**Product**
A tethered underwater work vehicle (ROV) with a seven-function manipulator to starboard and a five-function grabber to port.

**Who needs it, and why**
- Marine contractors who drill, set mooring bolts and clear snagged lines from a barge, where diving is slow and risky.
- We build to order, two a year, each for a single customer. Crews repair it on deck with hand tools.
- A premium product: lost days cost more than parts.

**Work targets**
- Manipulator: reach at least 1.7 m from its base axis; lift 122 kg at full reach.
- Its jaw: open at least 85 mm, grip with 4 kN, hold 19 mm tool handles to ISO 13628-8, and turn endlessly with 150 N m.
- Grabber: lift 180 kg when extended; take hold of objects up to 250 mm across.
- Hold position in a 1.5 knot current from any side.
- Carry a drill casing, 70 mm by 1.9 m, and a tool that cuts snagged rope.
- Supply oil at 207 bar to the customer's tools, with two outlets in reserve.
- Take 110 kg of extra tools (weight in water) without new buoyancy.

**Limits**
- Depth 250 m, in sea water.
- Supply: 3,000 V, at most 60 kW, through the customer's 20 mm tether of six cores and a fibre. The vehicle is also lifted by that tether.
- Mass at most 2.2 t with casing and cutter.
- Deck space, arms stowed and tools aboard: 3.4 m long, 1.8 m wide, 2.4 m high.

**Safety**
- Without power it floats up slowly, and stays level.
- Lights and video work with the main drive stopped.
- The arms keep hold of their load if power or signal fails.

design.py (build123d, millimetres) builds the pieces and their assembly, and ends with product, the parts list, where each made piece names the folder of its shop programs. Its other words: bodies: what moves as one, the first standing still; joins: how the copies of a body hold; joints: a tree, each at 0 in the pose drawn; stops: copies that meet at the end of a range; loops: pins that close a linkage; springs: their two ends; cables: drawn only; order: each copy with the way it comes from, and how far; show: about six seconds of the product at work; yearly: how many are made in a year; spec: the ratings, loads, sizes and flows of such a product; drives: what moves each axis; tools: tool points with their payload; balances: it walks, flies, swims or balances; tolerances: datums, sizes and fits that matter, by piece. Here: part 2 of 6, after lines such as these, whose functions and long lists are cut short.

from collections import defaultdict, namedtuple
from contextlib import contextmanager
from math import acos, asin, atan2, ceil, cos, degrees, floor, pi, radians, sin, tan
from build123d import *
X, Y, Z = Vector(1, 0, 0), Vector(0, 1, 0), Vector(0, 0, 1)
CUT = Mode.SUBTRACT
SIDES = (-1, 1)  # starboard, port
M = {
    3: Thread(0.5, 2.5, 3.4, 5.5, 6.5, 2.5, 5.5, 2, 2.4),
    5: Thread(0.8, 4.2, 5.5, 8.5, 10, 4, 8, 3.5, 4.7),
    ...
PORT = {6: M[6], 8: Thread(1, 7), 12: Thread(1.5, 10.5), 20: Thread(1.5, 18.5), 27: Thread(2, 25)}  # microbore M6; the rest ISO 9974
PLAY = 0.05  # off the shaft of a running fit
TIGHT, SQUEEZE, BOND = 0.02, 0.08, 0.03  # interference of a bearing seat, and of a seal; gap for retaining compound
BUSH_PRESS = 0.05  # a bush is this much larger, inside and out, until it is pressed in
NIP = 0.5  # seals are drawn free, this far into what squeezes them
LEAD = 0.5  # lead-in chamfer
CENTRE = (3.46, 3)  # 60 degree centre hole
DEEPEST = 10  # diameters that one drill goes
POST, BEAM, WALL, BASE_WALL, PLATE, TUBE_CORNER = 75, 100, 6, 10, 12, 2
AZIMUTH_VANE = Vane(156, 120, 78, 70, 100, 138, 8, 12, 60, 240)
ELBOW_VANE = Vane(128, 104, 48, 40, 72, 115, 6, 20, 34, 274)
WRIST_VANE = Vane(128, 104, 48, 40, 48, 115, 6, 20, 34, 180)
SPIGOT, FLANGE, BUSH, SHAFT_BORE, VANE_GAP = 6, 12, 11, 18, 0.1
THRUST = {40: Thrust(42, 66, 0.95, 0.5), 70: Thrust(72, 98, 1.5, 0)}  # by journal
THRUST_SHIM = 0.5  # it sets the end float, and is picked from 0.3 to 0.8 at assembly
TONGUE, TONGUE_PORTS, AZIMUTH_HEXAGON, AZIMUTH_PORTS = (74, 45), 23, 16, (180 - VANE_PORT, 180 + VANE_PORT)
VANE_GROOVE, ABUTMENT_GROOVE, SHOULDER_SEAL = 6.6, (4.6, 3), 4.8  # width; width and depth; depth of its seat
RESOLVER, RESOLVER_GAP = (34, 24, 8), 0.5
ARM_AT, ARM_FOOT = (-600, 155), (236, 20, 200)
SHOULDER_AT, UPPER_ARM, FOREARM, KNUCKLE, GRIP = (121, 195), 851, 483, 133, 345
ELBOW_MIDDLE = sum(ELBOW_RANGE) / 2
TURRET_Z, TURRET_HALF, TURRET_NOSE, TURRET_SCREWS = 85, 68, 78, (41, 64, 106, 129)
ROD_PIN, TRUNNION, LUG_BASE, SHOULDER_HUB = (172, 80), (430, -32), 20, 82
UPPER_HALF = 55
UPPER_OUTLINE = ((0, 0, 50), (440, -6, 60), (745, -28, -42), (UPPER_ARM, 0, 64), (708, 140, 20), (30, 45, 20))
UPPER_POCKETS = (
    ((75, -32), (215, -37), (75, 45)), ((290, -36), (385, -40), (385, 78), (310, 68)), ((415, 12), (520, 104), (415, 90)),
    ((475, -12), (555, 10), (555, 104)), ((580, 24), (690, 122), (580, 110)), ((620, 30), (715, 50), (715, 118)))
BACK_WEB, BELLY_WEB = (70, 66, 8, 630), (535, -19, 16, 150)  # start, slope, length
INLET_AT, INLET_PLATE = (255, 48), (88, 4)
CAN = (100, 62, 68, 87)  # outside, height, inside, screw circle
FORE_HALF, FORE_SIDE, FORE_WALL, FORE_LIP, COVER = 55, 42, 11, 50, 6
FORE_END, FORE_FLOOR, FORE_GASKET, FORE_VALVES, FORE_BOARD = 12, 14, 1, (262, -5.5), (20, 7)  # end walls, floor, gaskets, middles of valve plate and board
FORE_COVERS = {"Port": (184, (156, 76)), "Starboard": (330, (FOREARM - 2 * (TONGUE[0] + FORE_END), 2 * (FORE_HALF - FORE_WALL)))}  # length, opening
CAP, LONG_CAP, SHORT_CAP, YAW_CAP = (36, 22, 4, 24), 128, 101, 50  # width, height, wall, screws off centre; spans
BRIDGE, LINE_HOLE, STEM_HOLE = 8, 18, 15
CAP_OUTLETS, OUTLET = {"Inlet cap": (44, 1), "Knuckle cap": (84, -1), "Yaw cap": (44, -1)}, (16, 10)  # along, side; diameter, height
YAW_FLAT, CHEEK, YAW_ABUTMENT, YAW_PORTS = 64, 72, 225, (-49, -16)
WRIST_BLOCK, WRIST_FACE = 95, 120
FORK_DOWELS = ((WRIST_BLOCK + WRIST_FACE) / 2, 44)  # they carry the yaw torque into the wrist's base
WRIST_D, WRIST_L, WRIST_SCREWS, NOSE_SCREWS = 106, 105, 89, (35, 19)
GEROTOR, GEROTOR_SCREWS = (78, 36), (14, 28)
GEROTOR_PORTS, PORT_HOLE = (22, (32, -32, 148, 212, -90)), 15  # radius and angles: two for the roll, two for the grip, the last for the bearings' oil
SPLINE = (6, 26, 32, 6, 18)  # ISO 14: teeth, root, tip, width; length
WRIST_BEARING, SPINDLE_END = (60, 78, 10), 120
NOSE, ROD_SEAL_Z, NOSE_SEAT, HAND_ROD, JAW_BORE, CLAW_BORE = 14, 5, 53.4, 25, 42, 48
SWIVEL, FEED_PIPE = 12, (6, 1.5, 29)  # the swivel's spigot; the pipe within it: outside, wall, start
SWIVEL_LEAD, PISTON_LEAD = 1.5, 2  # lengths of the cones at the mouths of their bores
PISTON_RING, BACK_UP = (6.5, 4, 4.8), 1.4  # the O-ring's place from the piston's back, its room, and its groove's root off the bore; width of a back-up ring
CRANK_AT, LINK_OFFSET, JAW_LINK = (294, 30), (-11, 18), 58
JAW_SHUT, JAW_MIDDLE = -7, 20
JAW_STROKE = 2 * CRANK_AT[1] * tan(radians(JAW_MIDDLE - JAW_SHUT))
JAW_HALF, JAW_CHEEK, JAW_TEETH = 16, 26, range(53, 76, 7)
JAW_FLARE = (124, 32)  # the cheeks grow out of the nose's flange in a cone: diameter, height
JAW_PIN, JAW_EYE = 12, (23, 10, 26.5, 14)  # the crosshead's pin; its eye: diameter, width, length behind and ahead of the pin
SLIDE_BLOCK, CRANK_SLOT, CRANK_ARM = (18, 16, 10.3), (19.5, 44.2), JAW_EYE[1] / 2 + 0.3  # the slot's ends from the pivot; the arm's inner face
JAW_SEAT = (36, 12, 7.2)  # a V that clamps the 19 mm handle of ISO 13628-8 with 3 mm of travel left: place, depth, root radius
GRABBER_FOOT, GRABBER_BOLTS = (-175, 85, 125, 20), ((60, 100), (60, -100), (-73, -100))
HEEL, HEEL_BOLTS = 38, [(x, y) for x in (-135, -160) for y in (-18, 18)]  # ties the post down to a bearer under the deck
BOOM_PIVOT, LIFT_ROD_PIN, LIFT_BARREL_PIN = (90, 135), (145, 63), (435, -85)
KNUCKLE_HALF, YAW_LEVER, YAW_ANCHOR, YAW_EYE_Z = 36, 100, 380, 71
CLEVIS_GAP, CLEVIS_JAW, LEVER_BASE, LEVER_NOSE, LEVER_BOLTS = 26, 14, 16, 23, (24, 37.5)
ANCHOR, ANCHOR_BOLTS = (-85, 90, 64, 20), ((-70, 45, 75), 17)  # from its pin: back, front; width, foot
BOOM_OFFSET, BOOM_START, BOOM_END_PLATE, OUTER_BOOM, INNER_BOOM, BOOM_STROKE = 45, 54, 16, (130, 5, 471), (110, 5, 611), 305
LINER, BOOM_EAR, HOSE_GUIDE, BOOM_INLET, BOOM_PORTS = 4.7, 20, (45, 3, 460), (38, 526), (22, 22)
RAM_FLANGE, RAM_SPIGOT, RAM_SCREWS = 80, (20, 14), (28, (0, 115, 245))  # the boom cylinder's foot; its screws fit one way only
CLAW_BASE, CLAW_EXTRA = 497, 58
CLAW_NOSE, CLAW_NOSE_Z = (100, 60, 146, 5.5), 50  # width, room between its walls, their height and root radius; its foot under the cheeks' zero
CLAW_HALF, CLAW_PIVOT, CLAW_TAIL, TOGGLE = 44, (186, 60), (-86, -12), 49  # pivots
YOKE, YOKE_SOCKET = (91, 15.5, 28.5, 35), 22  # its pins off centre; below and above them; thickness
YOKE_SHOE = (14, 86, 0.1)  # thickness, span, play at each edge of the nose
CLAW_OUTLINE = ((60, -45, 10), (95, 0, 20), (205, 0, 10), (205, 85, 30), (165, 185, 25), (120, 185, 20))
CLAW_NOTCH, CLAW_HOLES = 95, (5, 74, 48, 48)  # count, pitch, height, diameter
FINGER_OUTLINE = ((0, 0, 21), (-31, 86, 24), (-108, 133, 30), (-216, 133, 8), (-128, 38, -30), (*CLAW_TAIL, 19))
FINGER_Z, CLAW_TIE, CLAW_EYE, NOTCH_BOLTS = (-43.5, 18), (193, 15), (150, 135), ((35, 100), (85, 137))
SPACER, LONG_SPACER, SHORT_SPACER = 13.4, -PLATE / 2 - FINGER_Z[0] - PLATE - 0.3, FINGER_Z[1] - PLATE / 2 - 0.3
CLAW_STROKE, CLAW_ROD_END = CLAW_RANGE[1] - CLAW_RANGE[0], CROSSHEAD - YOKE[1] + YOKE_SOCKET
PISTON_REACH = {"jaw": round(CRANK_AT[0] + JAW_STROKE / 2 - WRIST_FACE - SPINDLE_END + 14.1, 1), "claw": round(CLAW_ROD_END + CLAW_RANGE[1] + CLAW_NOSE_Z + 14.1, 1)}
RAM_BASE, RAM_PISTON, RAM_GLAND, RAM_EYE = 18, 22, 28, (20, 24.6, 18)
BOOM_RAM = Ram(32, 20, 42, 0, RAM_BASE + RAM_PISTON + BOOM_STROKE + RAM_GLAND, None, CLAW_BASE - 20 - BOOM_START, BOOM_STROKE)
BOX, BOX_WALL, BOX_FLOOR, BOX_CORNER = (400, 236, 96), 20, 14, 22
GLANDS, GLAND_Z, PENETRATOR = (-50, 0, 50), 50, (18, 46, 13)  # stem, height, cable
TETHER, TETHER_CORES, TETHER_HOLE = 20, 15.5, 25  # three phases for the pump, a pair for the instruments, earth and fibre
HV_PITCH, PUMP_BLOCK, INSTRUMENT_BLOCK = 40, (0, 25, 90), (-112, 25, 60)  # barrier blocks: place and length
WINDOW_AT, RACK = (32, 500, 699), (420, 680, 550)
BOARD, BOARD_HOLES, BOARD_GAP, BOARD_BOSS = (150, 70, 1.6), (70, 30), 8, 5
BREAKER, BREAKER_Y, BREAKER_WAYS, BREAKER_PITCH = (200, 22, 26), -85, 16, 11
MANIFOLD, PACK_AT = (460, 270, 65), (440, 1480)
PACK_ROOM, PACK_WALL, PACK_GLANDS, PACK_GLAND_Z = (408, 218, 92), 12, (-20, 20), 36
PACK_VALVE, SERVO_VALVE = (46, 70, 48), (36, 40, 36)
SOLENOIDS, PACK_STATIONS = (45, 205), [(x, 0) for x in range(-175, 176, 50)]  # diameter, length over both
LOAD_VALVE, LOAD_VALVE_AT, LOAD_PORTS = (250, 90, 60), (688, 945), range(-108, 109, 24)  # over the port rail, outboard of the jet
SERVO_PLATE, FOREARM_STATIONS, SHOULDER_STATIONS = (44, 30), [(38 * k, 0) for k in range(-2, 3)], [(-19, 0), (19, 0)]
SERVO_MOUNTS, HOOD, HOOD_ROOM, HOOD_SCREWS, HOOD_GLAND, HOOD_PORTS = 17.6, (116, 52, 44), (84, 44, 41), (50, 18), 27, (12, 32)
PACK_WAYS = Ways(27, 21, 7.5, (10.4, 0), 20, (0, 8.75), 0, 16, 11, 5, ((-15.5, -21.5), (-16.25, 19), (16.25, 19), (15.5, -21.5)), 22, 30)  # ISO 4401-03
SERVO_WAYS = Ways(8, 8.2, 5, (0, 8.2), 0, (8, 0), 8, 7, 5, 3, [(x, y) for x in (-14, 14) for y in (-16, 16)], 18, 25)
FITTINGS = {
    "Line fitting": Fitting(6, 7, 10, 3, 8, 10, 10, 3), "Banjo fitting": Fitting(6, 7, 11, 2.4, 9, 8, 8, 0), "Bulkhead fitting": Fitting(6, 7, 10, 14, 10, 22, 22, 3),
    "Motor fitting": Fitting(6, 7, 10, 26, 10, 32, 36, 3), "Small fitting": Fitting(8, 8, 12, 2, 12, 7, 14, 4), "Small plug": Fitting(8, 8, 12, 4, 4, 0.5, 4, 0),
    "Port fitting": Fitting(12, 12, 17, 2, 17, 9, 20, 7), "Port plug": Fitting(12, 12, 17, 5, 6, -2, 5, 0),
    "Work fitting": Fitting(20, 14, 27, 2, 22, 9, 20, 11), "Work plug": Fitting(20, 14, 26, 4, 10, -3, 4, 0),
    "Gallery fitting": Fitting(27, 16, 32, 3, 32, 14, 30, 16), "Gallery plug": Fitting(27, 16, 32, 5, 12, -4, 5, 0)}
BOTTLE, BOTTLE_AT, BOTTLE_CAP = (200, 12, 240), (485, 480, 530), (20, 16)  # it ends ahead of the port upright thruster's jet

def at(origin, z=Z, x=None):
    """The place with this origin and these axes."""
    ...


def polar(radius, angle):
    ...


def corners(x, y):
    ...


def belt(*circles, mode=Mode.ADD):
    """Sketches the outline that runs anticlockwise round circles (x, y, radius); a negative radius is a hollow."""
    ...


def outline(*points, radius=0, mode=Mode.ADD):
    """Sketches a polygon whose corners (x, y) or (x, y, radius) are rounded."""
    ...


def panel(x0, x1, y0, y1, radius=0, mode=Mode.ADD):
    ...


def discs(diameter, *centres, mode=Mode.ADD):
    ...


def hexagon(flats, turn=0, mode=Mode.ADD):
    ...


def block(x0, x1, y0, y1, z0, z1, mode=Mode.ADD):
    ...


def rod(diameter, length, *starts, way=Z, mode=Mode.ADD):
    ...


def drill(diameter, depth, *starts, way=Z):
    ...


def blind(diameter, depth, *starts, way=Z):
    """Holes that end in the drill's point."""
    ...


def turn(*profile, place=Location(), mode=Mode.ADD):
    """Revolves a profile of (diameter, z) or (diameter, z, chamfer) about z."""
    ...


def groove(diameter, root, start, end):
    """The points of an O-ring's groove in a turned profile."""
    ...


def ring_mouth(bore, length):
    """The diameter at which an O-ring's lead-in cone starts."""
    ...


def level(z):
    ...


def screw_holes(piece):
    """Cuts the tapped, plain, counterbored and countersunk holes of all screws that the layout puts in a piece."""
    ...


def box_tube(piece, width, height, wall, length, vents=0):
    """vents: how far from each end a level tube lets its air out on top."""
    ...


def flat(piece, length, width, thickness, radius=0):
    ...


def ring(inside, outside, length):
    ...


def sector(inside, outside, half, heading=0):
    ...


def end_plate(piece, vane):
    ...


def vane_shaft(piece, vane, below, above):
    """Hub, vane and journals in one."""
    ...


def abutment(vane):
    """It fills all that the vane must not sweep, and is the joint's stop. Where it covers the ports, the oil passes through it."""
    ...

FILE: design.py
def shoulder_seal(vane):
    """Seals the journal against the sea, and the hub's face between the two chambers."""
    inside, outside = vane.journal - 2.2 * NIP, vane.hub + 1 + SQUEEZE
    with BuildPart() as seal:
        turn((inside, -VANE_GAP - 1.2 * NIP), (outside, -VANE_GAP - 1.2 * NIP), (outside, SHOULDER_SEAL), (outside - 2, SHOULDER_SEAL), (outside - 2.6, 1.4),
             (inside + 3, 1.4), (inside + 2.4, SHOULDER_SEAL), (inside, SHOULDER_SEAL))
    return seal.part


def vane_bore(vane):
    half = vane.length / 2 + SPIGOT
    turn((0, -half), (vane.bore + 2, -half), (vane.bore, 1 - half), (vane.bore, half - 1), (vane.bore + 2, half), (0, half), mode=CUT)


def tongue_housing(piece, vane):
    """A barrel whose tongue sits between the forearm's lips; the oil comes in through the tongue, on either side of the abutment."""
    with BuildPart() as housing:
        with BuildSketch() as barrel:
            Circle(vane.d / 2)
            outline((0, -TONGUE[1]), (TONGUE[0], -TONGUE[1], 7), (*TONGUE, 7), (0, TONGUE[1]))
            fillet([v for v in barrel.vertices() if v.X > 0 and abs(Vector(v).length - vane.d / 2) < 0.01], 9.5)
        extrude(amount=vane.length / 2 + SPIGOT, both=True)
        vane_bore(vane)
        drill(5, 36, *((TONGUE[0], side * TONGUE_PORTS, 0) for side in SIDES), way=-X)
        screw_holes(piece)
    return housing.part


def make_end_plate():
    return end_plate("End plate", ELBOW_VANE)


def make_azimuth_end_plate():
    return end_plate("Azimuth end plate", AZIMUTH_VANE)


def make_thrust_shim_40():
    return ring(*THRUST[40][:2], THRUST_SHIM)


def make_thrust_shim_70():
    return ring(*THRUST[70][:2], THRUST_SHIM)


def make_azimuth_vane_shaft():
    return vane_shaft("Azimuth vane shaft", AZIMUTH_VANE, AZIMUTH_HEXAGON, 0)


def make_elbow_vane_shaft():
    return vane_shaft("Elbow vane shaft", ELBOW_VANE, PLATE, PLATE)


def make_wrist_vane_shaft():
    return vane_shaft("Wrist vane shaft", WRIST_VANE, PLATE, PLATE)


def make_azimuth_abutment():
    return abutment(AZIMUTH_VANE)


def make_elbow_abutment():
    return abutment(ELBOW_VANE)


def make_wrist_abutment():
    return abutment(WRIST_VANE)


def make_elbow_housing():
    return tongue_housing("Elbow housing", ELBOW_VANE)


def make_pitch_housing():
    return tongue_housing("Pitch housing", WRIST_VANE)


def make_yaw_housing():
    vane, back = WRIST_VANE, WRIST_VANE.d / 2 + 1
    with BuildPart() as housing:
        with BuildSketch():
            belt((0, 0, YAW_FLAT), (4 - back, YAW_FLAT - 4, 4), (4 - back, 4 - YAW_FLAT, 4))
        extrude(amount=vane.length / 2 + SPIGOT, both=True)
        vane_bore(vane)
        blind(5, 48, *((x, -YAW_FLAT, 0) for x in YAW_PORTS), way=Y)
        screw_holes("Yaw housing")
    return housing.part


def make_azimuth_housing():
    vane = AZIMUTH_VANE
    with BuildPart() as housing:
        with BuildSketch() as turret:
            Circle(vane.d / 2)
            outline((0, -TURRET_HALF), (TURRET_NOSE + 2, -TURRET_HALF, 4), (TURRET_NOSE + 2, TURRET_HALF, 4), (0, TURRET_HALF))
            fillet([v for v in turret.vertices() if v.X > 0 and abs(Vector(v).length - vane.d / 2) < 0.01], 10)
        extrude(amount=vane.length / 2 + SPIGOT, both=True)
        vane_bore(vane)
        for angle in AZIMUTH_PORTS:
            drill(5, 20, polar(vane.d / 2, angle), way=polar(-1, angle))
        screw_holes("Azimuth housing")
    return housing.part


# ---------------------------------------------------------------- pieces: manipulator


def make_manipulator_foot():
    with BuildPart() as foot:
        turn((0, 0), (ARM_FOOT[0], 0, LEAD), (*ARM_FOOT[:2], 3), (0, ARM_FOOT[1]))
        screw_holes("Manipulator foot")
    return foot.part


def make_azimuth_flange():
    with BuildPart() as flange:
        with BuildSketch():
            Circle(70)
            hexagon(AZIMUTH_VANE.flats, mode=CUT)
        extrude(amount=15)
        screw_holes("Azimuth flange")
    return flange.part


def make_turret_plate():
    with BuildPart() as plate:
        with BuildSketch():
            belt((46, 33, 4), (96, 39, 10), (*SHOULDER_AT, 52), (52, 140, 10))
            discs(46, SHOULDER_AT, mode=CUT)
        extrude(amount=PLATE)
        screw_holes("Turret plate")
    return plate.part


def make_cylinder_lug():
    face = TURRET_NOSE + 2
    with BuildPart() as lug:
        block(face, face + LUG_BASE, TURRET_Z - 42, TURRET_Z + 42, -TURRET_HALF, TURRET_HALF)
        with BuildSketch():
            belt((face + LUG_BASE, TURRET_Z - 42, 0), (*ROD_PIN, 23), (face + LUG_BASE, TURRET_Z + 42, 0))
            discs(20, ROD_PIN, mode=CUT)
        extrude(amount=30, both=True)
        block(ROD_PIN[0] - 40, ROD_PIN[0] + 30, 0, 2 * TURRET_Z, -13, 13, CUT)
        screw_holes("Cylinder lug")
    return lug.part


def upper_arm_plate(piece, side):
    """The outer face, with its truss of shallow pockets, looks to side * z."""
    with BuildPart() as plate:
        with BuildSketch():
            belt(*UPPER_OUTLINE)
            discs(40, mode=CUT)
            discs(28, TRUNNION, mode=CUT)
            with Locations((UPPER_ARM, 0)):
                hexagon(ELBOW_VANE.flats, ELBOW_MIDDLE, CUT)
            discs(LINE_HOLE, Vector(UPPER_ARM, 0) + polar(LONG_CAP, 142) if side > 0 else INLET_AT, mode=CUT)
        extrude(amount=side * PLATE)
        with BuildSketch(level(side * PLATE)):
            for pocket in UPPER_POCKETS:
                outline(*pocket, radius=6)
        extrude(amount=-side * 1.5, mode=CUT)
        screw_holes(piece)
    return plate.part


def make_port_upper_arm_plate():
    return upper_arm_plate("Port upper arm plate", -1)


def make_starboard_upper_arm_plate():
    return upper_arm_plate("Starboard upper arm plate", 1)


def make_back_web():
    return flat("Back web", BACK_WEB[3], 2 * UPPER_HALF, PLATE)


def make_belly_web():
    return flat("Belly web", BELLY_WEB[3], 2 * UPPER_HALF, PLATE)


def make_shoulder_hub():
    with BuildPart() as hub:
        turn((40, -UPPER_HALF, LEAD), (SHOULDER_HUB, -UPPER_HALF, LEAD), (SHOULDER_HUB, UPPER_HALF, LEAD), (40, UPPER_HALF, LEAD))
        screw_holes("Shoulder hub")
    return hub.part


def make_shoulder_pin():
    half = TURRET_HALF + PLATE - 0.2
    with BuildPart() as pin:
        turn((SHAFT_BORE, -half), (40 - PLAY, -half, 1), (40 - PLAY, half, 1), (SHAFT_BORE, half))
    return pin.part


def make_shoulder_cover():
    with BuildPart() as cover:
        with BuildSketch():
            Circle(CAN[0] / 2)
        extrude(amount=COVER)
        screw_holes("Shoulder cover")
    return cover.part


def make_resolver_can():
    d, high, inside = CAN[:3]
    with BuildPart() as can:
        turn((RESOLVER[0], 0, 0.3), (d, 0, LEAD), (d, high, LEAD), (inside + 4, high, LEAD), (inside + 4, high - 8), (inside, high - 8), (inside, 10), (RESOLVER[0], 10))
        drill(8, 20, (-d / 2, 0, 32), way=X)
        screw_holes("Resolver can")
    return can.part


def make_can_lid():
    with BuildPart() as lid:
        turn((0, 0), (CAN[2] + 4.09, 0, LEAD), (CAN[2] + 4.09, 5, LEAD), (0, 5))
        blind(5, 1.5, (0, 0, 5), way=-Z)
    return lid.part


def lip_seal(shaft, seat):
    with BuildPart() as seal:
        turn((shaft, 0), (seat + SQUEEZE, 0), (seat + SQUEEZE, 5), (shaft, 5), (shaft - 2 * NIP, 4), (shaft - 2 * NIP, 1))
    return seal.part


def make_resolver_rotor():
    with BuildPart() as rotor:
        turn((15, -8), (SHAFT_BORE - BOND, -8), (SHAFT_BORE - BOND, 0), (RESOLVER[1] - 2 * RESOLVER_GAP, 0), (RESOLVER[1] - 2 * RESOLVER_GAP, RESOLVER[2] + 0.5), (15, RESOLVER[2] + 0.5))
    return rotor.part


def cap_screws(span):
    return [(x, side * CAP[3]) for x in ((25, span - 14) if span > YAW_CAP else (25,)) for side in SIDES]


def cap_outlet(piece):
    x, side = CAP_OUTLETS[piece]
    return (x, side * CAP[0] / 2, OUTLET[1]), Y * side


def grommet(d, bore):
    with BuildPart() as sleeve:
        turn((bore, -CAP[2]), (d, -CAP[2]), (d, 0), (d + 2.5, 0), (d + 2.5, 2), (bore, 2))
    return sleeve.part


def make_grommet():
    return grommet(OUTLET[0], OUTLET[0] - 3)


def make_tether_grommet():
    return grommet(TETHER_HOLE, TETHER)


def line_cap(piece, span):
    """The oblong cap under which the lines run from a shaft's bore to a hole in the link."""
    width, high, wall = CAP[:3]
    with BuildPart() as cap:
        with BuildSketch() as foot:
            belt((0, 0, width / 2), (span, 0, width / 2))
            for x in {x for x, _ in cap_screws(span)}:
                belt((x, -CAP[3], 5), (x, CAP[3], 5))
            fillet([v for v in foot.vertices() if abs(abs(v.Y) - width / 2) < 0.01 and 1 < v.X < span - 1], 5.5)
        extrude(amount=6)
        with BuildSketch():
            belt((0, 0, width / 2), (span, 0, width / 2))
        extrude(amount=high)
        fillet(cap.edges().group_by(Axis.Z)[-1], 5)
        with BuildSketch():
            belt((0, 0, width / 2 - wall), (span, 0, width / 2 - wall))
        extrude(amount=high - 3, mode=CUT)
        if piece in CAP_OUTLETS:
            spot, way = cap_outlet(piece)
            drill(OUTLET[0], width / 2, spot, way=-way)
        screw_holes(piece)
    return cap.part


def make_long_cap():
    return line_cap("Long cap", LONG_CAP)


def make_short_cap():
    return line_cap("Short cap", SHORT_CAP)


def make_knuckle_cap():
    return line_cap("Knuckle cap", LONG_CAP)


def make_yaw_cap():
    return line_cap("Yaw cap", YAW_CAP)


def make_inlet_cap():
    return line_cap("Inlet cap", YAW_CAP)


def make_inlet_plate():
    with BuildPart() as plate:
        with BuildSketch():
            discs(INLET_PLATE[0], (YAW_CAP / 2, 0))
            discs(LINE_HOLE, mode=CUT)
        extrude(amount=-INLET_PLATE[1])
        screw_holes("Inlet plate")
    return plate.part


def make_forearm():
    end = FOREARM - FORE_LIP
    with BuildPart() as forearm:
        with BuildSketch():
            panel(FORE_LIP, end, -FORE_HALF, FORE_HALF, 3)
            panel(0, TONGUE[0], -TONGUE[1], TONGUE[1], 6, CUT)
            panel(FOREARM - TONGUE[0], FOREARM, -TONGUE[1], TONGUE[1], 6, CUT)
        extrude(amount=FORE_SIDE, both=True)
        with BuildSketch(level(FORE_SIDE)):  # the oil-filled room for valves and board
            panel(TONGUE[0] + FORE_END, FOREARM - TONGUE[0] - FORE_END, FORE_WALL - FORE_HALF, FORE_HALF - FORE_WALL, 12)
        extrude(amount=FORE_FLOOR - 2 * FORE_SIDE, mode=CUT)
        with BuildSketch():
            panel(190, 346, -38, 38, 12)
            discs(LINE_HOLE, (LONG_CAP, 0), (FOREARM - SHORT_CAP, 0))
        extrude(amount=-FORE_SIDE, mode=CUT)
        with BuildSketch(Plane.XZ.offset(-FORE_HALF)):  # flutes in its back
            with Locations((FOREARM / 2, 0)):
                with GridLocations(166, 24, 2, 3):
                    RectangleRounded(158, 18, 6)
        extrude(amount=1.5, mode=CUT)
        for side in SIDES:  # for the fittings of the elbow and pitch vanes
            drill(STEM_HOLE, FORE_END, (TONGUE[0], side * TONGUE_PORTS, 0), way=X)
            drill(STEM_HOLE, FORE_END, (FOREARM - TONGUE[0], side * TONGUE_PORTS, 0), way=-X)
        screw_holes("Forearm")
    return forearm.part


def forearm_cover(piece, length, bosses=()):
    with BuildPart() as cover:
        with BuildSketch():
            RectangleRounded(length, 2 * FORE_HALF, 8)
        extrude(amount=COVER)
        with BuildSketch(level(COVER)):
            SlotOverall(length - 40, 44)
        extrude(amount=-1.5, mode=CUT)
        for spot in bosses:
            rod(8, BOARD_BOSS, spot, way=-Z)
        screw_holes(piece)
    return cover.part


def make_port_forearm_cover():
    return forearm_cover("Port forearm cover", FORE_COVERS["Port"][0])


def make_starboard_forearm_cover():
    return forearm_cover("Starboard forearm cover", FORE_COVERS["Starboard"][0], [Vector(FORE_BOARD) + spot for spot in corners(*BOARD_HOLES)])


def forearm_gasket(side):
    length, opening = FORE_COVERS[side]
    with BuildPart() as gasket:
        with BuildSketch():
            RectangleRounded(length, 2 * FORE_HALF, 8)
            RectangleRounded(*opening, 12, mode=CUT)
        extrude(amount=FORE_GASKET)
        screw_holes(f"{side} forearm gasket")
    return gasket.part


def make_port_forearm_gasket():
    return forearm_gasket("Port")


def make_starboard_forearm_gasket():
    return forearm_gasket("Starboard")


def make_elbow_bridge():
    with BuildPart() as bridge:
        with BuildSketch():
            belt((0, 0, 42), (168, -38, 4), (168, 38, 4))
            discs(RESOLVER[0], mode=CUT)
        extrude(amount=BRIDGE)
        with BuildSketch():  # its foot keeps clear of the upper arm over the whole range
            outline((108, -4, 4), (153, -42, 10), (172, -42, 4), (172, 42, 4), (108, 42, 4))
        extrude(amount=FORE_SIDE - UPPER_HALF - PLATE - 1)
        drill(LINE_HOLE, 40, (LONG_CAP, 0, BRIDGE), way=-Z)
        screw_holes("Elbow bridge")
    return bridge.part


def make_pitch_bridge():
    with BuildPart() as bridge:
        with BuildSketch():
            belt((0, 0, 46), (116, -42, 4), (116, 42, 4))
            discs(RESOLVER[0], mode=CUT)
        extrude(amount=BRIDGE)
        with BuildSketch():
            panel(68, 120, -46, 46, 4)
        extrude(amount=-PLATE - 2)
        drill(LINE_HOLE, 30, (SHORT_CAP, 0, BRIDGE), way=-Z)
        screw_holes("Pitch bridge")
    return bridge.part


def make_yaw_bridge():
    with BuildPart() as bridge:
        with BuildSketch():
            belt((0, 0, 32), (36, -22, 10), (62, -14, 4), (62, 14, 4), (36, 22, 10))
            discs(RESOLVER[0], mode=CUT)
        extrude(amount=BRIDGE)
        with BuildSketch():
            panel(51, 66, -18, 18, 4)
        extrude(amount=-PLATE - 2)
        screw_holes("Yaw bridge")
    return bridge.part


def pitch_cheek(piece, side):
    """Carries the yaw housing on the pitch shaft; to port its disc is thin, to pass under the bridge."""
    inner = FORE_SIDE + 1
    with BuildPart() as cheek:
        with BuildSketch(level(side * inner)):
            belt((0, 0, 56), (70, -42, -12), (136, -18, 12), (136, 18, 12), (70, 42, -12))
            hexagon(WRIST_VANE.flats, mode=CUT)
        extrude(amount=side * (CHEEK - inner))
        block(66, 150, -40, 40, -YAW_FLAT, YAW_FLAT, CUT)
        if side < 0:
            block(-60, 50, -60, 60, -CHEEK, -inner - PLATE, CUT)
        else:
            drill(12, 10, *((KNUCKLE + x, 0, CHEEK) for x in YAW_PORTS), way=-Z)
        screw_holes(piece)
    return cheek.part


def make_port_pitch_cheek():
    return pitch_cheek("Port pitch cheek", -1)


def make_starboard_pitch_cheek():
    return pitch_cheek("Starboard pitch cheek", 1)


def yaw_fork(piece, side):
    with BuildPart() as fork:
        with BuildSketch():
            ear = ((76, 54, -12), (100, 47, 8), (WRIST_FACE - 5, 51, 4))
            belt((0, 0, 50), *((x, -y, r) for x, y, r in ear), *reversed(ear))
            discs(10, *((FORK_DOWELS[0], edge * FORK_DOWELS[1]) for edge in SIDES), mode=CUT)
            hexagon(WRIST_VANE.flats, side * YAW_ABUTMENT, CUT)
            if side > 0:
                discs(14, (SHORT_CAP + 3, 0), mode=CUT)
        extrude(amount=PLATE)
        screw_holes(piece)
    return fork.part


def make_upper_yaw_fork():
    return yaw_fork("Upper yaw fork", 1)


def make_lower_yaw_fork():
    return yaw_fork("Lower yaw fork", -1)


def gerotor_ports():
    return [polar(GEROTOR_PORTS[0], angle) for angle in GEROTOR_PORTS[1]]


def make_wrist_base():
    thick = WRIST_FACE - WRIST_BLOCK
    with BuildPart() as base:
        with BuildSketch():
            RectangleRounded(2 * FORE_SIDE + 2, WRIST_D + 4, 4)
            discs(2 * GEROTOR_PORTS[0], mode=CUT)
            discs(PORT_HOLE, *gerotor_ports(), mode=CUT)
        extrude(amount=-thick)
        for side in SIDES:
            blind(10, 14, *((side * (FORE_SIDE + 1), edge * FORK_DOWELS[1], FORK_DOWELS[0] - WRIST_FACE) for edge in SIDES), way=X * -side)
        drill(14, FORE_SIDE + 1, (-FORE_SIDE - 1, 0, SHORT_CAP + 3 - WRIST_FACE), way=X)
        drill(8, WRIST_D / 2 + 2, (0, WRIST_D / 2 + 2, SHORT_CAP + 3 - WRIST_FACE), way=-Y)  # for the camera's lead
        screw_holes("Wrist base")
    return base.part


def wrist_housing(piece, outside, extra):
    seat, end = WRIST_BEARING[1], WRIST_L + extra
    with BuildPart() as housing:
        turn((seat, 0, LEAD), (outside, 0, LEAD), (outside, end, 2), (seat, end, LEAD), (seat, end - 17), (seat - 5, end - 17), (seat - 5, 55), (seat, 55))
        screw_holes(piece)
    return housing.part


def spindle(piece, flange, extra, bore, stroke):
    """The wrist's shaft, which is the jaw cylinder too."""
    shaft, end, seat = WRIST_BEARING[0] + TIGHT, SPINDLE_END + extra, NOSE_SEAT
    bottom, (teeth, root, tip, width, length) = round(end - 14.2 - stroke, 1), SPLINE
    with BuildPart() as shaft_body:
        turn((0, 38), (shaft, 38, 1), *groove(shaft, 57, 42.85, 45), (shaft, end - 22), (66, end - 22), (66, end - 14), (flange, end - 14, LEAD), (flange, end, LEAD),
             (seat, end), (seat, end - 1.5), (ring_mouth(bore, PISTON_LEAD), end - 1.5), (bore, end - 1.5 - PISTON_LEAD),
             (bore, bottom), (0, bottom))  # DIN 471 groove, O-ring seat
        with BuildSketch(level(38)):  # takes the motor's spline; the grooves run out round beyond its teeth
            discs(root + 0.4)
            for k in range(teeth // 2):
                SlotCenterToCenter(tip, width + PLAY, rotation=360 * k / teeth)
        extrude(amount=length, mode=CUT)
        drill(SWIVEL, bottom - 38, (0, 0, 38))  # oil reaches the piston's back round the feed pipe
        turn((0, 0), (ring_mouth(SWIVEL, SWIVEL_LEAD), 0), (SWIVEL, SWIVEL_LEAD), (0, SWIVEL_LEAD), place=Pos(0, 0, 38 + length), mode=CUT)
        screw_holes(piece)
    return shaft_body.part


def hand_piston(piece, reach, bore, stroke, *tip):
    """Piston and rod, with the piston's back at -reach. Oil for the rod side comes through the feed pipe, the rod's bore and a cross hole."""
    d, (middle, room, root) = bore - 2 * PLAY, PISTON_RING
    flanks = [middle + side * (room / 2 + BACK_UP) - reach for side in SIDES]  # it works both ways, so a back-up ring lies on each side of the O-ring
    with BuildPart() as piston:
        turn((0, -reach), (d, -reach, LEAD), *groove(d, bore - root, *flanks), (d, 14 - reach, LEAD), (HAND_ROD - PLAY, 14 - reach), *tip)
        screw_holes(piece)
        blind(PORT[12].drill, min(round(stroke) + 16, 60), (0, 0, -reach))
        blind(8, round(stroke) + 16, (0, 0, -reach))
        drill(4, HAND_ROD / 2, (0, HAND_ROD / 2, 17 - reach), way=-Y)
    return piston.part


def back_up_ring(bore):  # its scarf cut is not drawn
    return ring(bore - PISTON_RING[2], bore - PLAY, BACK_UP)


def rod_gland(thickness):
    """The rod's bore, with its seal's seat and a gallery for the rod's cross hole underneath."""
    drill(HAND_ROD, thickness)
    drill(HAND_ROD + 8, ROD_SEAL_Z + 5)


def make_wrist_housing():
    return wrist_housing("Wrist housing", WRIST_D, 0)


def make_wrist_spindle():
    return spindle("Wrist spindle", WRIST_D, 0, JAW_BORE, JAW_STROKE)

def make_jaw_piston():
    """The crosshead pin lies at z = 0."""
    d, width, behind, ahead = JAW_EYE
    with BuildPart() as piston:
        add(hand_piston("Jaw piston", PISTON_REACH["jaw"], JAW_BORE, JAW_STROKE, (HAND_ROD - PLAY, -behind - 1), (d, -behind), (d, ahead, 1), (CENTRE[0], ahead), (0, ahead - CENTRE[1])))
        for side in SIDES:
            block(-d, d, *sorted((side * width / 2, side * d)), -behind, ahead, CUT)
        drill(JAW_PIN, d, (0, -d / 2, 0), way=Y)
    return piston.part


def feed_pipe(extra):
    d, wall, start = FEED_PIPE
    return ring(d - 2 * wall, d, SPINDLE_END + extra - start)


def make_jaw_feed_pipe():
    return feed_pipe(0)


def make_claw_feed_pipe():
    return feed_pipe(CLAW_EXTRA)


def make_jaw_nose():
    crank = CRANK_AT[0] - WRIST_FACE - SPINDLE_END
    link = (CRANK_AT[1] + LINK_OFFSET[1], crank + LINK_OFFSET[0])
    with BuildPart() as nose:
        rod(WRIST_D, NOSE)
        with BuildSketch(Plane.XZ):
            belt((-link[0] - 7, NOSE, 0), (link[0] + 7, NOSE, 0), (*link, 7), (CRANK_AT[1], crank, 10), (0, crank + 6, 12), (-CRANK_AT[1], crank, 10), (-link[0], link[1], 7))
            discs(8, *((side * x, z) for side in SIDES for x, z in ((CRANK_AT[1], crank), link)), mode=CUT)
            discs(JAW_PIN + 1, (0, crank - JAW_STROKE / 2), mode=CUT)  # the crosshead pin goes in here
        extrude(amount=JAW_CHEEK, both=True)
        turn((WRIST_D, NOSE), (JAW_FLARE[0], NOSE), JAW_FLARE, mode=CUT)
        block(-WRIST_D, WRIST_D, -JAW_HALF - 0.3, JAW_HALF + 0.3, NOSE, 2 * crank, CUT)
        rod_gland(NOSE)
        screw_holes("Jaw nose")
    return nose.part


def make_jaw_crank():
    """A bell crank: its short arm, on one side only, has a slot for the crosshead's slide block."""

    def on_arm(along, across):
        spot = Vector(along, across).rotate(Axis.Z, -90 - JAW_MIDDLE)
        return spot.X, spot.Y

    (near, far), half = CRANK_SLOT, SLIDE_BLOCK[1] / 2
    with BuildPart() as crank:
        with BuildSketch():
            belt((0, 0, 8.5), (JAW_LINK, 0, 8.5))
        extrude(amount=JAW_HALF, both=True)
        with BuildSketch(level(CRANK_ARM)):
            belt((0, 0, 8.5), (*on_arm(20, -11), 10), (*on_arm(39, -9), 10), (*on_arm(39, 7), 10), (24, -16.5, -8), (JAW_LINK, 0, 8.5))
            outline(on_arm(near, -half), on_arm(far, -half), on_arm(far, half), on_arm(near, half), radius=3.2, mode=CUT)
        extrude(amount=JAW_HALF - CRANK_ARM)
        drill(10, 2 * JAW_HALF, (0, 0, -JAW_HALF), (JAW_LINK, 0, -JAW_HALF))
    return crank.part


def make_slide_block():  # turns on the crosshead pin and bears flat in the crank's slot
    length, width, thick = SLIDE_BLOCK
    with BuildPart() as slider:
        with BuildSketch():
            RectangleRounded(length, width - 2 * PLAY, 2)
            discs(JAW_PIN + 0.03, mode=CUT)
        extrude(amount=thick)
    return slider.part


def make_jaw_link():
    with BuildPart() as link:
        with BuildSketch():
            belt((0, 0, 7), (JAW_LINK, 0, 7))
            discs(10, (0, 0), (JAW_LINK, 0), mode=CUT)
        extrude(amount=JAW_HALF, both=True)
    return link.part


def make_jaw_finger():
    face = 0.05 - CRANK_AT[1] - JAW_LINK * sin(radians(JAW_SHUT))
    with BuildPart() as finger:
        with BuildSketch():
            outline((-10, face, 4), (82, face), (82, face + 10, 3), (14, 28, 20), (-21, 28, 8), (-21, 6, 8))
            discs(8, (0, 0), LINK_OFFSET, mode=CUT)
            along, deep, root = JAW_SEAT
            outline((along - deep - 1, face - 1), (along + deep + 1, face - 1), (along, face + deep, root), mode=CUT)
            for x in JAW_TEETH:
                panel(x, x + 3.6, face, face + 1.5, mode=CUT)
        extrude(amount=JAW_CHEEK, both=True)
        with BuildSketch(Plane.XZ):
            outline((-22, -JAW_CHEEK), (20, -JAW_CHEEK), (83, -12), (83, 12), (20, JAW_CHEEK), (-22, JAW_CHEEK))
            panel(-40, 15, -JAW_HALF - 0.3, JAW_HALF + 0.3, 6, CUT)
        extrude(amount=40, both=True, mode=Mode.INTERSECT)
    return finger.part


def flanged_pin(piece, diameter, length):
    with BuildPart() as pin:
        turn((0, CENTRE[1] - length), (CENTRE[0], -length), (diameter - PLAY, -length, 1), (diameter - PLAY, 0), (diameter + 24, 0), (diameter + 24, 5, LEAD), (0, 5))
        screw_holes(piece)
    return pin.part


def make_rod_pin():
    return flanged_pin("Rod pin", 20, 62)


def make_gerotor_motor():
    """Its body is the housing's pilot and plug. It has five M6 ports in its back; a way from the last brings compensating oil to the bearings."""
    d, length = GEROTOR[0] - PLAY, GEROTOR[1]
    with BuildPart() as motor:
        turn((0, 0), (d, 0, 1), *groove(d, GEROTOR[0] - 2.4, 5, 7), (d, length, 1), (SPLINE[1] + PLAY, length), (SPLINE[1] + PLAY, 8), (0, 8))
        drill(3, length, gerotor_ports()[-1])
        screw_holes("Gerotor motor")
    return motor.part


def make_gerotor_shaft():
    """Its spline ends in the swivel's spigot: one oil way is the feed pipe, the other the ring round it."""
    d, (teeth, root, tip, width, length) = SWIVEL - PLAY, SPLINE
    end = length + 1.5
    with BuildPart() as shaft:
        turn((0, 8.1 - GEROTOR[1]), (root, 8.1 - GEROTOR[1]), (root, end), (d, end), *groove(d, SWIVEL - 2.4, end + 2.5, end + 4.5), (d, end + 7, LEAD), (0, end + 7))
        with BuildSketch(level(1.5)):
            with PolarLocations(tip / 4, teeth):
                Rectangle(tip / 2, width)
            discs(tip, mode=Mode.INTERSECT)
        extrude(amount=length)
        drill(8, 12, (0, 0, end - 5))
        drill(FEED_PIPE[0] + BOND, end + 7, (0, 0, FEED_PIPE[2] - GEROTOR[1]))
    return shaft.part


def make_wrist_camera():
    with BuildPart() as camera:
        with BuildSketch(level(40)):
            add(sector(WRIST_D, WRIST_D + 18, 52, 180))
        extrude(amount=60)
        turn((0, -8), (36, -8), (48, 4), (48, 78), (54, 78), (54, 122, 2), (42, 122), (42, 118), (0, 118), place=Pos(-102, 0, 0))
        block(-85, -58, -10, 10, 50, 100)
        block(-82, -70, 0, 42, 78, 100)
        turn((0, 62), (44, 62, 3), (44, 112, 2), (36, 112), (36, 109), (0, 109), place=Pos(-72, 52, 0))
        for side in SIDES:
            drill(M[5].clear, WRIST_D / 2 + 2, (0, 0, 50), way=polar(1, 180 + side * 40))
        screw_holes("Wrist camera")
    return camera.part


def make_arm_manifold():
    return manifold("Arm manifold", 200, *SERVO_PLATE, FOREARM_STATIONS, SERVO_WAYS)


def make_shoulder_manifold():
    return manifold("Shoulder manifold", *HOOD[:2], SERVO_PLATE[1], SHOULDER_STATIONS, SERVO_WAYS)


def make_valve_hood():  # keeps the shoulder's and the azimuth's servo valves in oil
    with BuildPart() as hood:
        with BuildSketch():
            RectangleRounded(*HOOD[:2], 4)
        extrude(amount=HOOD[2])
        with BuildSketch():
            RectangleRounded(*HOOD_ROOM[:2], 5.5)
        extrude(amount=HOOD_ROOM[2], mode=CUT)
        drill(LINE_HOLE, HOOD[0] / 2, (-HOOD[0] / 2, 0, HOOD_GLAND), way=X)
        screw_holes("Valve hood")
    return hood.part


def make_hood_gasket():
    with BuildPart() as gasket:
        with BuildSketch():
            RectangleRounded(*HOOD[:2], 4)
            RectangleRounded(*HOOD_ROOM[:2], 5.5, mode=CUT)
        extrude(amount=FORE_GASKET)
        screw_holes("Hood gasket")
    return gasket.part


def galleries(ways):
    return [(side * ways.beside, round(0.9 * ways.gallery) + 1) for side in SIDES]


def work_port(x, side, width, high, ways):
    """Where A or B of the valve at x leaves its plate, and which way it looks."""
    out = side if ways.work[1] else -1
    return Vector(x + side * ways.mouth, out * width / 2, high - ways.down), Y * out


def manifold(piece, length, width, high, stations, ways):
    """A valve plate: pressure and return galleries run its length; each valve has a port to both, and two work ports to the side."""
    with BuildPart() as plate:
        with BuildSketch():
            RectangleRounded(length, width, 4)
        extrude(amount=high)
        for side, (y, z) in zip(SIDES, galleries(ways)):
            bore = PORT[ways.gallery].drill
            if length > 2 * DEEPEST * bore:  # stepped
                for end in SIDES:
                    blind(bore, length / 4, (end * length / 2, y, z), way=X * -end)
                bore -= 0.5
            drill(bore, length, (-length / 2, y, z), way=X)
            down, mouths = -Z.rotate(Axis.X, side * ways.lean), [work_port(x, side, width, high, ways) for x, _ in stations]
            supplies = [Vector(x, 0, high) + Vector(ways.supply) * side - down * 2 for x, _ in stations]
            if ways.lean:  # a spot face of the port's size gives the slanted drill a square start
                drill(ways.port, 4, *supplies, way=down)
            drill(ways.port - 1 if ways.lean else ways.port, high - z + 2, *supplies, way=down)
            blind(ways.port - 1, ways.down, *(Vector(x, 0, high) + Vector(ways.work) * side for x, _ in stations), way=-Z)
            blind(ways.cross, width / 2 - (ways.work[1] or -4), *(spot for spot, _ in mouths), way=-mouths[0][1])
        screw_holes(piece)
    return plate.part


def fitting(piece):
    size, stem, collar, neck, flats, nut, high, bore = FITTINGS[piece]
    with BuildPart() as body:
        rod(size, stem + high, (0, 0, -stem))
        rod(collar, neck)
        with BuildSketch(level(neck)):
            hexagon(flats)
        extrude(amount=nut - neck, mode=Mode.ADD if nut > neck else CUT)  # a plug has a socket
        if bore:
            drill(bore, stem + high, (0, 0, -stem))
    return body.part


def make_servo_valve():
    width, length, high = SERVO_VALVE
    with BuildPart() as body:
        block(-width / 2, width / 2, -length / 2, length / 2, 0, SERVO_WAYS.grip)
        turn((0, SERVO_WAYS.grip), (width - 10, SERVO_WAYS.grip), (width - 10, high, 3), (0, high))
        screw_holes("Servo valve")
    return body.part


def ram_barrel(ram, eye=None, trunnion=False):
    """A cylinder's barrel along x, its pin along z."""
    with BuildPart() as barrel:
        rod(ram.d, ram.end - ram.start, (ram.start, 0, 0), way=X)
        if eye:
            with BuildSketch():
                belt((0, 0, ram.d / 2 - 4), (ram.start + 1, 4 - ram.d / 2, 0), (ram.start + 1, ram.d / 2 - 4, 0))
                Circle(10.02, mode=CUT)
            extrude(amount=eye / 2, both=True)
        if trunnion:
            Box(44, ram.d + 4, 2 * UPPER_HALF - 1)
            Cylinder((25 - PLAY) / 2, 2 * (UPPER_HALF + PLATE))
        drill(ram.bore, RAM_PISTON + ram.stroke, (ram.start + RAM_BASE, 0, 0), way=X)
        drill(ram.rod + PLAY, ram.end - ram.start - RAM_BASE, (ram.end, 0, 0), way=-X)
    return barrel.part


def ram_rod(ram, piece=None):
    """Piston and rod; the rod's pin or end face lies at the origin."""
    length, (bore, width, neck) = ram.shut - ram.start - RAM_BASE, ram.eye or (0, 0, 0)
    with BuildPart() as piston:
        rod(ram.bore - PLAY, RAM_PISTON, (-length, 0, 0), way=X)
        rod(ram.rod, length - neck, (-length, 0, 0), way=X)
        if ram.eye:
            with BuildSketch():
                belt((-neck - 1, ram.rod / 2 - 0.5, 0), (-neck - 1, 0.5 - ram.rod / 2, 0), (0, 0, 18))
                discs(bore + 0.04, mode=CUT)
            extrude(amount=width / 2, both=True)
        screw_holes(piece)
    return piston.part


# ---------------------------------------------------------------- pieces: grabber


def make_grabber_foot():
    back, front, half, thick = GRABBER_FOOT
    with BuildPart() as foot:
        with BuildSketch():
            panel(back, front, -half, half, 12)
            discs(30, mode=CUT)
        extrude(amount=thick)
        screw_holes("Grabber foot")
    return foot.part


def make_grabber_post():
    back, sole = GRABBER_FOOT[::3]
    with BuildPart() as post:
        with BuildSketch(Plane.XZ):
            outline((back, sole), (-68, sole), (-68, 121, 9.5), (35, 121), (35, 146), (-112, 146, 15), (-112, sole + HEEL, 10), (back, sole + HEEL))
        extrude(amount=33, both=True)
        with BuildSketch():
            belt((back, 33, 0), (back, -33, 0), (0, 0, 33))
            discs(30, mode=CUT)
        extrude(amount=150, mode=Mode.INTERSECT)
        with BuildSketch(Plane.XZ.offset(21)):  # room for the yaw lever at the end of its swing
            panel(-83, -50, YAW_EYE_Z - 37, YAW_EYE_Z + 37, 9.5)
        extrude(amount=20, mode=CUT)
        screw_holes("Grabber post")
    return post.part


def make_grabber_knuckle():
    with BuildPart() as knuckle:
        with BuildSketch():
            belt((-36, 120.5, 0), (-36, 20.5, 0), (40, 20.5, 0), (57, 26, -10), (*LIFT_ROD_PIN, 25), (128, 103, -12), (*BOOM_PIVOT, 35), (44, 130.5, -10))
            discs(34, BOOM_PIVOT, mode=CUT)
            discs(20, LIFT_ROD_PIN, mode=CUT)
        extrude(amount=KNUCKLE_HALF, both=True)
        block(LIFT_ROD_PIN[0] - 25, 180, 0, 180, -14, 14, CUT)
        drill(34, 101, (0, 20, 0), way=Y)
        drill(16, KNUCKLE_HALF, (0, YAW_EYE_Z, 0))  # for the yaw lever's dowel
        screw_holes("Grabber knuckle")
    return knuckle.part


def make_yaw_lever():
    """A clevis; its back is relieved where the rod swings past."""
    root, face, low = -KNUCKLE_HALF, -KNUCKLE_HALF - LEVER_BASE, YAW_EYE_Z - CLEVIS_GAP / 2
    with BuildPart() as lever:
        with BuildSketch(level(low - CLEVIS_JAW), level(low + CLEVIS_GAP)):
            belt((-LEVER_NOSE, face, 0), (0, -YAW_LEVER, LEVER_NOSE), (-root, face, 0))
            discs(20, (0, -YAW_LEVER), mode=CUT)
        extrude(amount=CLEVIS_JAW)
        with BuildSketch(Plane.XZ.offset(KNUCKLE_HALF)):
            panel(root, -root, YAW_EYE_Z - 49, YAW_EYE_Z + 49)
            panel(2 * root, -16, low, low + CLEVIS_GAP, 9.5, CUT)
            discs(16, (0, YAW_EYE_Z), mode=CUT)
        extrude(amount=LEVER_BASE)
        screw_holes("Yaw lever")
    return lever.part


def make_yaw_anchor():  # a clevis on a long foot
    back, front, width, foot = ANCHOR
    low, high = YAW_EYE_Z - CLEVIS_GAP / 2, YAW_EYE_Z + CLEVIS_GAP / 2
    with BuildPart() as anchor:
        with BuildSketch(Plane.XZ):
            outline((back, 0), (front, 0), (front, foot, 4), (23, foot, 9.5), (23, low), (-29, low, 9.5), (-29, high, 9.5), (23, high), (23, high + foot),
                    (-50, high + foot, 15), (-50, foot, 9.5), (back, foot, 4))
        extrude(amount=width / 2, both=True)
        drill(20, high + foot)
        screw_holes("Yaw anchor")
    return anchor.part


def make_boom_end_plate():
    half, (x, y) = OUTER_BOOM[0] / 2, BOOM_PORTS
    with BuildPart() as plate:
        with BuildSketch():
            RectangleRounded(2 * half, 2 * half, 3)
        extrude(amount=-BOOM_END_PLATE)
        drill(RAM_SPIGOT[0], BOOM_END_PLATE, way=-Z)
        screw_holes("Boom end plate")
        blind(5, half - x + 3, *((half, side * y, -BOOM_END_PLATE / 2) for side in SIDES), way=-X)  # oil ways to the ports in the cylinder's foot
        blind(4, BOOM_END_PLATE / 2, *((x, side * y, 0) for side in SIDES), way=-Z)
    return plate.part


def make_boom_cylinder():
    """Manifold-mounted: both ports lie in its foot and seal on the end plate, and a tube leads to the rod side. The screws stand outside the barrel."""
    ram, (z, y) = BOOM_RAM, BOOM_PORTS
    gland, reach = ram.end - RAM_GLAND, Vector(y, z).length
    with BuildPart() as barrel:
        add(ram_barrel(ram))
        turn((0, -RAM_SPIGOT[1]), (RAM_SPIGOT[0] - 0.2, -RAM_SPIGOT[1], 2), (RAM_SPIGOT[0] - 0.2, 0), (RAM_FLANGE, 0, 1), (RAM_FLANGE, RAM_BASE, 1), (0, RAM_BASE), place=at((0, 0, 0), X))
        with BuildSketch(Plane.YZ.offset(gland)):
            belt((0, 0, ram.d / 2 + 2), (y, z, 7))
            discs(ram.d - 2, mode=CUT)
        extrude(amount=16)
        rod(8, gland, (0, y, z), way=X)
        with BuildSketch(Plane.YZ.offset(-RAM_SPIGOT[1])):  # a key turns it from outside until the screws enter
            hexagon(8)
        extrude(amount=8, mode=CUT)
        for side, x, radius, into in ((-1, RAM_BASE - 8, 0, X), (1, gland + 8, (ram.bore + ram.rod) / 4, -X)):
            inward = Vector(0, -side * y, -z) / reach
            drill(12.6, 1.2, (0, side * y, z), way=X)  # seat for the same O-ring as the swivel's
            drill(4, x, (0, side * y, z), way=X)
            drill(5, reach - radius + 5, Vector(x, side * y, z) - inward * 2.5, way=inward)
            drill(4, 8, X * x - inward * radius, way=into)
        screw_holes("Boom cylinder")
    return barrel.part


def make_boom_ear():
    root = BOOM_START - BOOM_END_PLATE
    with BuildPart() as ear:
        with BuildSketch():
            belt((0, 0, 35), (root, BOOM_OFFSET - 60, 0), (root, BOOM_OFFSET + 50, 0))
            discs(30, mode=CUT)
        extrude(amount=BOOM_EAR)
        screw_holes("Boom ear")
    return ear.part


def make_lift_ear():
    root = BOOM_OFFSET - OUTER_BOOM[0] / 2 - LIFT_BARREL_PIN[1]
    with BuildPart() as ear:
        with BuildSketch():
            belt((0, 0, 30), (45, root, 0), (-150, root, 0), (-150, root - 12, 0))
            discs(20, mode=CUT)
        extrude(amount=BOOM_EAR)
        screw_holes("Lift ear")
    return ear.part


def make_outer_boom():
    return box_tube("Outer boom", OUTER_BOOM[0], *OUTER_BOOM)


def make_inner_boom():
    with BuildPart() as boom:
        add(box_tube("Inner boom", INNER_BOOM[0], *INNER_BOOM))
        drill(OUTLET[0], INNER_BOOM[1], (BOOM_INLET[0], INNER_BOOM[0] / 2, BOOM_INLET[1]), way=-Y)  # the wrist's hoses enter here
    return boom.part


def boom_ring(piece, opening, thickness):
    with BuildPart() as collar:
        with BuildSketch():
            outline((-77, -82), (77, -82), (77, 82), (30, 82), (30, 122, 25), (-30, 122, 25), (-30, 82), (-77, 82), radius=6)
            Rectangle(opening, opening, mode=CUT)
            discs(36, (0, 92), mode=CUT)
        extrude(amount=thickness)
        screw_holes(piece)
    return collar.part


def make_boom_flange():
    return boom_ring("Boom flange", OUTER_BOOM[0] + 0.4, PLATE)


def make_boom_collar():
    return boom_ring("Boom collar", INNER_BOOM[0] + 2, WALL)


def make_boom_liner():
    return flat("Boom liner", OUTER_BOOM[0] - 2 * OUTER_BOOM[1] - LINER - 0.4, OUTER_BOOM[2] - 0.4, LINER)


def make_hose_guide():
    return ring(HOSE_GUIDE[0] - 2 * HOSE_GUIDE[1], HOSE_GUIDE[0], HOSE_GUIDE[2])


def make_claw_base():
    with BuildPart() as base:
        with BuildSketch():
            outline((-49.7, -49.7), (49.7, -49.7), (49.7, 24), (24, 49.7), (-49.7, 49.7), radius=6)  # the hoses pass the cut corner
            discs(PORT_HOLE, *gerotor_ports(), mode=CUT)
        extrude(amount=-20)
        screw_holes("Claw base")
    return base.part


def make_claw_housing():
    return wrist_housing("Claw housing", 99, CLAW_EXTRA)


def make_claw_spindle():
    return spindle("Claw spindle", 98, CLAW_EXTRA, CLAW_BORE, CLAW_STROKE)


def make_claw_piston():
    return hand_piston("Claw piston", PISTON_REACH["claw"], CLAW_BORE, CLAW_STROKE, (HAND_ROD - PLAY, 0, 1), (0, 0))


def make_claw_nose():
    """Its walls carry the cheeks, whose middle hole goes through them, and their edges guide the yoke."""
    (width, room, high, root), (*_, height, diameter) = CLAW_NOSE, CLAW_HOLES
    with BuildPart() as nose:
        with BuildSketch(Plane.YZ):
            panel(-CLAW_HALF, CLAW_HALF, 0, high)
            panel(-room / 2, room / 2, NOSE, 2 * high, root, CUT)
        extrude(amount=width / 2, both=True)
        drill(diameter, 2 * CLAW_HALF, (0, -CLAW_HALF, CLAW_NOSE_Z + height), way=Y)
        drill(M[8].bore, root, *lifted(corners(*NOSE_SCREWS), NOSE))  # the counterbores run out through the walls' roots
        rod_gland(NOSE)
        screw_holes("Claw nose")
    return nose.part


def make_claw_cheek():
    count, pitch, height, diameter = CLAW_HOLES
    with BuildPart() as cheek:
        with BuildSketch():
            outline(*CLAW_OUTLINE, (0, CLAW_NOTCH, 20), *((-u, v, r) for u, v, r in reversed(CLAW_OUTLINE)))
            with Locations((0, height)):
                with GridLocations(pitch, 0, count, 1):
                    Circle(diameter / 2, mode=CUT)
            discs(20, *((side * CLAW_PIVOT[0], CLAW_PIVOT[1]) for side in SIDES), mode=CUT)
            discs(16, *((side * CLAW_EYE[0], CLAW_EYE[1]) for side in SIDES), mode=CUT)
        extrude(amount=PLATE)
        screw_holes("Claw cheek")
    return cheek.part


def make_claw_tie():
    return flat("Claw tie", 2 * CLAW_HALF, 30, 20)


def make_claw_finger():
    with BuildPart() as finger:
        with BuildSketch():
            belt(*FINGER_OUTLINE)
            discs(23, mode=CUT)
            discs(20, CLAW_TAIL, mode=CUT)
        extrude(amount=PLATE)
    return finger.part


def make_claw_back():
    with BuildPart() as back:
        with BuildSketch():
            RectangleRounded(86, FINGER_Z[1] + PLATE - FINGER_Z[0] - 6, 4)
            Circle(22, mode=CUT)
        extrude(amount=WALL)
    return back.part


def make_claw_heel():
    with BuildPart() as heel:
        with BuildSketch():
            RectangleRounded(86, FINGER_Z[1] + PLATE - FINGER_Z[0] - 6, 4)
            RectangleRounded(60, 42, 6, mode=CUT)
        extrude(amount=WALL)
    return heel.part


def make_claw_yoke():
    """A shoe on each arm slides on the nose's walls, so work that meets only one finger does not bend the rod."""
    (half, below, above, thick), (shoe, span, play) = YOKE, YOKE_SHOE
    with BuildPart() as yoke:
        with BuildSketch() as profile:
            belt((-half, 0, below), (half, 0, below), (14, above - 20, 20), (-14, above - 20, 20))
            discs(16, (-half, 0), (half, 0), mode=CUT)
        extrude(amount=thick / 2, both=True)
        with BuildSketch():
            with GridLocations(CLAW_NOSE[0] + 2 * play + shoe, 0, 2, 1):
                Rectangle(shoe, 2 * above)
            add(profile.sketch, mode=Mode.INTERSECT)
        extrude(amount=span / 2, both=True)
        with BuildSketch(Plane.XZ):
            for side in SIDES:
                panel(*sorted((side * (half - 26), side * 2 * half)), -PLATE / 2 - 0.3, PLATE / 2 + 0.3, 5.5)
        extrude(amount=above, both=True, mode=CUT)
        drill(HAND_ROD, YOKE_SOCKET, (0, -below, 0), way=Y)
        screw_holes("Claw yoke")
    return yoke.part


def make_toggle_link():
    with BuildPart() as link:
        with BuildSketch():
            belt((0, 0, 16), (TOGGLE, 0, 18))
            discs(18, mode=CUT)
            discs(23, (TOGGLE, 0), mode=CUT)
        extrude(amount=PLATE)
    return link.part


def make_toggle_spacer():
    return ring(20.25, 28, LONG_SPACER)


def make_toggle_shim():
    return ring(20.25, 28, SHORT_SPACER)


def make_finger_spacer():
    return ring(20.25, 34, SPACER)


def make_long_pin():
    return flanged_pin("Long pin", 20, 113)


def make_claw_pin():
    """Its head is pressed into one cheek; the rest slides through the bushes and the other cheek."""
    neck, head = 2 * CLAW_HALF + PLATE, 20 + BUSH_PRESS
    with BuildPart() as pin:
        turn((0, 0), (20 - PLAY, 0, LEAD), (20 - PLAY, neck), (head, neck + 1), (head, neck + PLATE, LEAD), (0, neck + PLATE))
    return pin.part


def make_boom_pin():
    return flanged_pin("Boom pin", 30, 113)


def make_yaw_pin():
    return flanged_pin("Yaw pin", 30, 144)


# ---------------------------------------------------------------- pieces: boxes, bottle, compensators, power unit


def box_rim(opening=True):
    panel(-BOX[0] / 2, BOX[0] / 2, -BOX[1] / 2, BOX[1] / 2, BOX_CORNER)
    if opening:
        panel(BOX_WALL - BOX[0] / 2, BOX[0] / 2 - BOX_WALL, BOX_WALL - BOX[1] / 2, BOX[1] / 2 - BOX_WALL, 15, CUT)


def make_oil_box():
    with BuildPart() as box:
        with BuildSketch():
            box_rim(opening=False)
        extrude(amount=BOX_FLOOR)
        with BuildSketch():
            box_rim()
        extrude(amount=BOX[2])
        screw_holes("Oil box")
    return box.part


def box_sheet(piece, thickness, opening):
    with BuildPart() as sheet:
        with BuildSketch():
            box_rim(opening)
        extrude(amount=thickness)
        screw_holes(piece)
    return sheet.part


def make_box_gasket():
    return box_sheet("Box gasket", 2, True)


def make_box_window():
    return box_sheet("Box window", 10, False)


def make_window_rim():
    return box_sheet("Window rim", WALL, True)


def make_box_lid():
    return box_sheet("Box lid", WALL, False)


def make_pack_manifold():
    return manifold("Pack manifold", *MANIFOLD, PACK_STATIONS, PACK_WAYS)


def make_pack_valve():
    (width, length, high), (coil, span) = PACK_VALVE, SOLENOIDS
    with BuildPart() as body:
        block(-width / 2, width / 2, -length / 2, length / 2, 0, high)
        turn((0, -span / 2), (coil, -span / 2, 6), (coil, span / 2, 6), (0, span / 2), place=at((0, 0, high / 2), Y))
        screw_holes("Pack valve")
    return body.part


def make_pack_cover():
    length, width, high = PACK_ROOM
    with BuildPart() as cover:
        with BuildSketch():
            RectangleRounded(*MANIFOLD[:2], 4)
        extrude(amount=PACK_WALL)
        with BuildSketch():
            RectangleRounded(length + 2 * PACK_WALL, width + 2 * PACK_WALL, BOX_CORNER)
        extrude(amount=high + BOX_FLOOR)
        with BuildSketch():
            RectangleRounded(length, width, BOX_CORNER - PACK_WALL)
        extrude(amount=high, mode=CUT)
        screw_holes("Pack cover")
    return cover.part


def make_pack_gasket():
    with BuildPart() as gasket:
        with BuildSketch():
            RectangleRounded(*MANIFOLD[:2], 4)
            RectangleRounded(*PACK_ROOM[:2], BOX_CORNER - PACK_WALL, mode=CUT)
        extrude(amount=2)
        screw_holes("Pack gasket")
    return gasket.part


def make_load_valve():
    return module("Load valve", *LOAD_VALVE)


def make_relief_valve():
    with BuildPart() as body:
        add(module("Relief valve", 80, 70, 80))
        turn((0, 80), (36, 80), (36, 120), (20, 120), (20, 145, 2), (0, 145))
    return body.part


def circuit_board():
    with BuildPart() as board:
        with BuildSketch():
            Rectangle(*BOARD[:2])
            discs(3.2, *corners(*BOARD_HOLES), mode=CUT)
        extrude(amount=BOARD[2])
    return board.part


def make_driver_board():
    return circuit_board()


def make_servo_board():
    return circuit_board()


def make_video_coupler():
    return module("Video coupler", 60, 40, 22)


def make_fibre_splice():
    return module("Fibre splice", 120, 40, 16)


def studs_of(poles):
    return [HV_PITCH * (k - (poles - 1) / 2) for k in range(poles)]


def barrier_block(piece, length, poles):
    with BuildPart() as terminals:
        add(module(piece, length, HV_PITCH * poles + 6, 30))
        with Locations((0, 0, 45)):
            with GridLocations(0, HV_PITCH, 1, poles + 1):
                Box(length, 6, 30)
        rod(8, 16, *((0, y, 30) for y in studs_of(poles)))
    return terminals.part


def make_barrier_block():
    return barrier_block("Barrier block", PUMP_BLOCK[2], 3)


def make_instrument_block():
    return barrier_block("Instrument block", INSTRUMENT_BLOCK[2], 2)


def breaker_way(k):
    """Where a terminal stands: the outputs, then 24 V in, then 0 V with the bus."""
    return BREAKER_PITCH * (k - (BREAKER_WAYS + 1) / 2)


def make_branch_breaker():
    length, width, high = BREAKER
    with BuildPart() as breaker:
        add(module("Branch breaker", length, width, high))
        rod(6, 4, *((breaker_way(k), 0, high) for k in range(BREAKER_WAYS + 2)))
    return breaker.part


def make_terminal_strip():
    with BuildPart() as strip:
        block(-118, 118, -16, 16, 0, 10)
        with Locations((0, 0, 20)):
            with GridLocations(17, 0, 12, 1):
                Box(13, 32, 20)
        screw_holes("Terminal strip")
    return strip.part


def penetrator(flats, jacket, cores):
    stem, high, _ = PENETRATOR
    with BuildPart() as gland:
        with BuildSketch():
            hexagon(flats)
        extrude(amount=8)
        turn((0, -stem), (20, -stem), (20, 0), (flats - 3, 8), (flats - 3, 30), (jacket + 5, high), (0, high))
        drill(cores, stem + high, (0, 0, -stem))
        drill(jacket, high, (0, 0, 8))
    return gland.part


def make_penetrator():
    return penetrator(27, PENETRATOR[2], PENETRATOR[2])


def make_tether_penetrator():  # the jacket ends in its body, and the cores pass its stem
    return penetrator(32, TETHER, TETHER_CORES)


def make_rack_frame():
    width, high, _ = RACK
    with BuildPart() as frame:
        with BuildSketch():
            panel(-width / 2, width / 2, 0, high, 3)
            panel(45 - width / 2, width / 2 - 45, 45, 400, 40, CUT)
            panel(45 - width / 2, width / 2 - 45, 450, high - 45, 40, CUT)
        extrude(amount=PLATE)
        screw_holes("Rack frame")
    return frame.part


def make_rack_tray():
    return flat("Rack tray", RACK[0] - 50, RACK[2], PLATE, 5)


def make_bottle_tube():
    d, wall, length = BOTTLE
    with BuildPart() as tube:
        turn((d - 2 * wall, 0, 1), (d, 0, LEAD), (d, length, LEAD), (d - 2 * wall, length, 1))
        screw_holes("Bottle tube")
    return tube.part
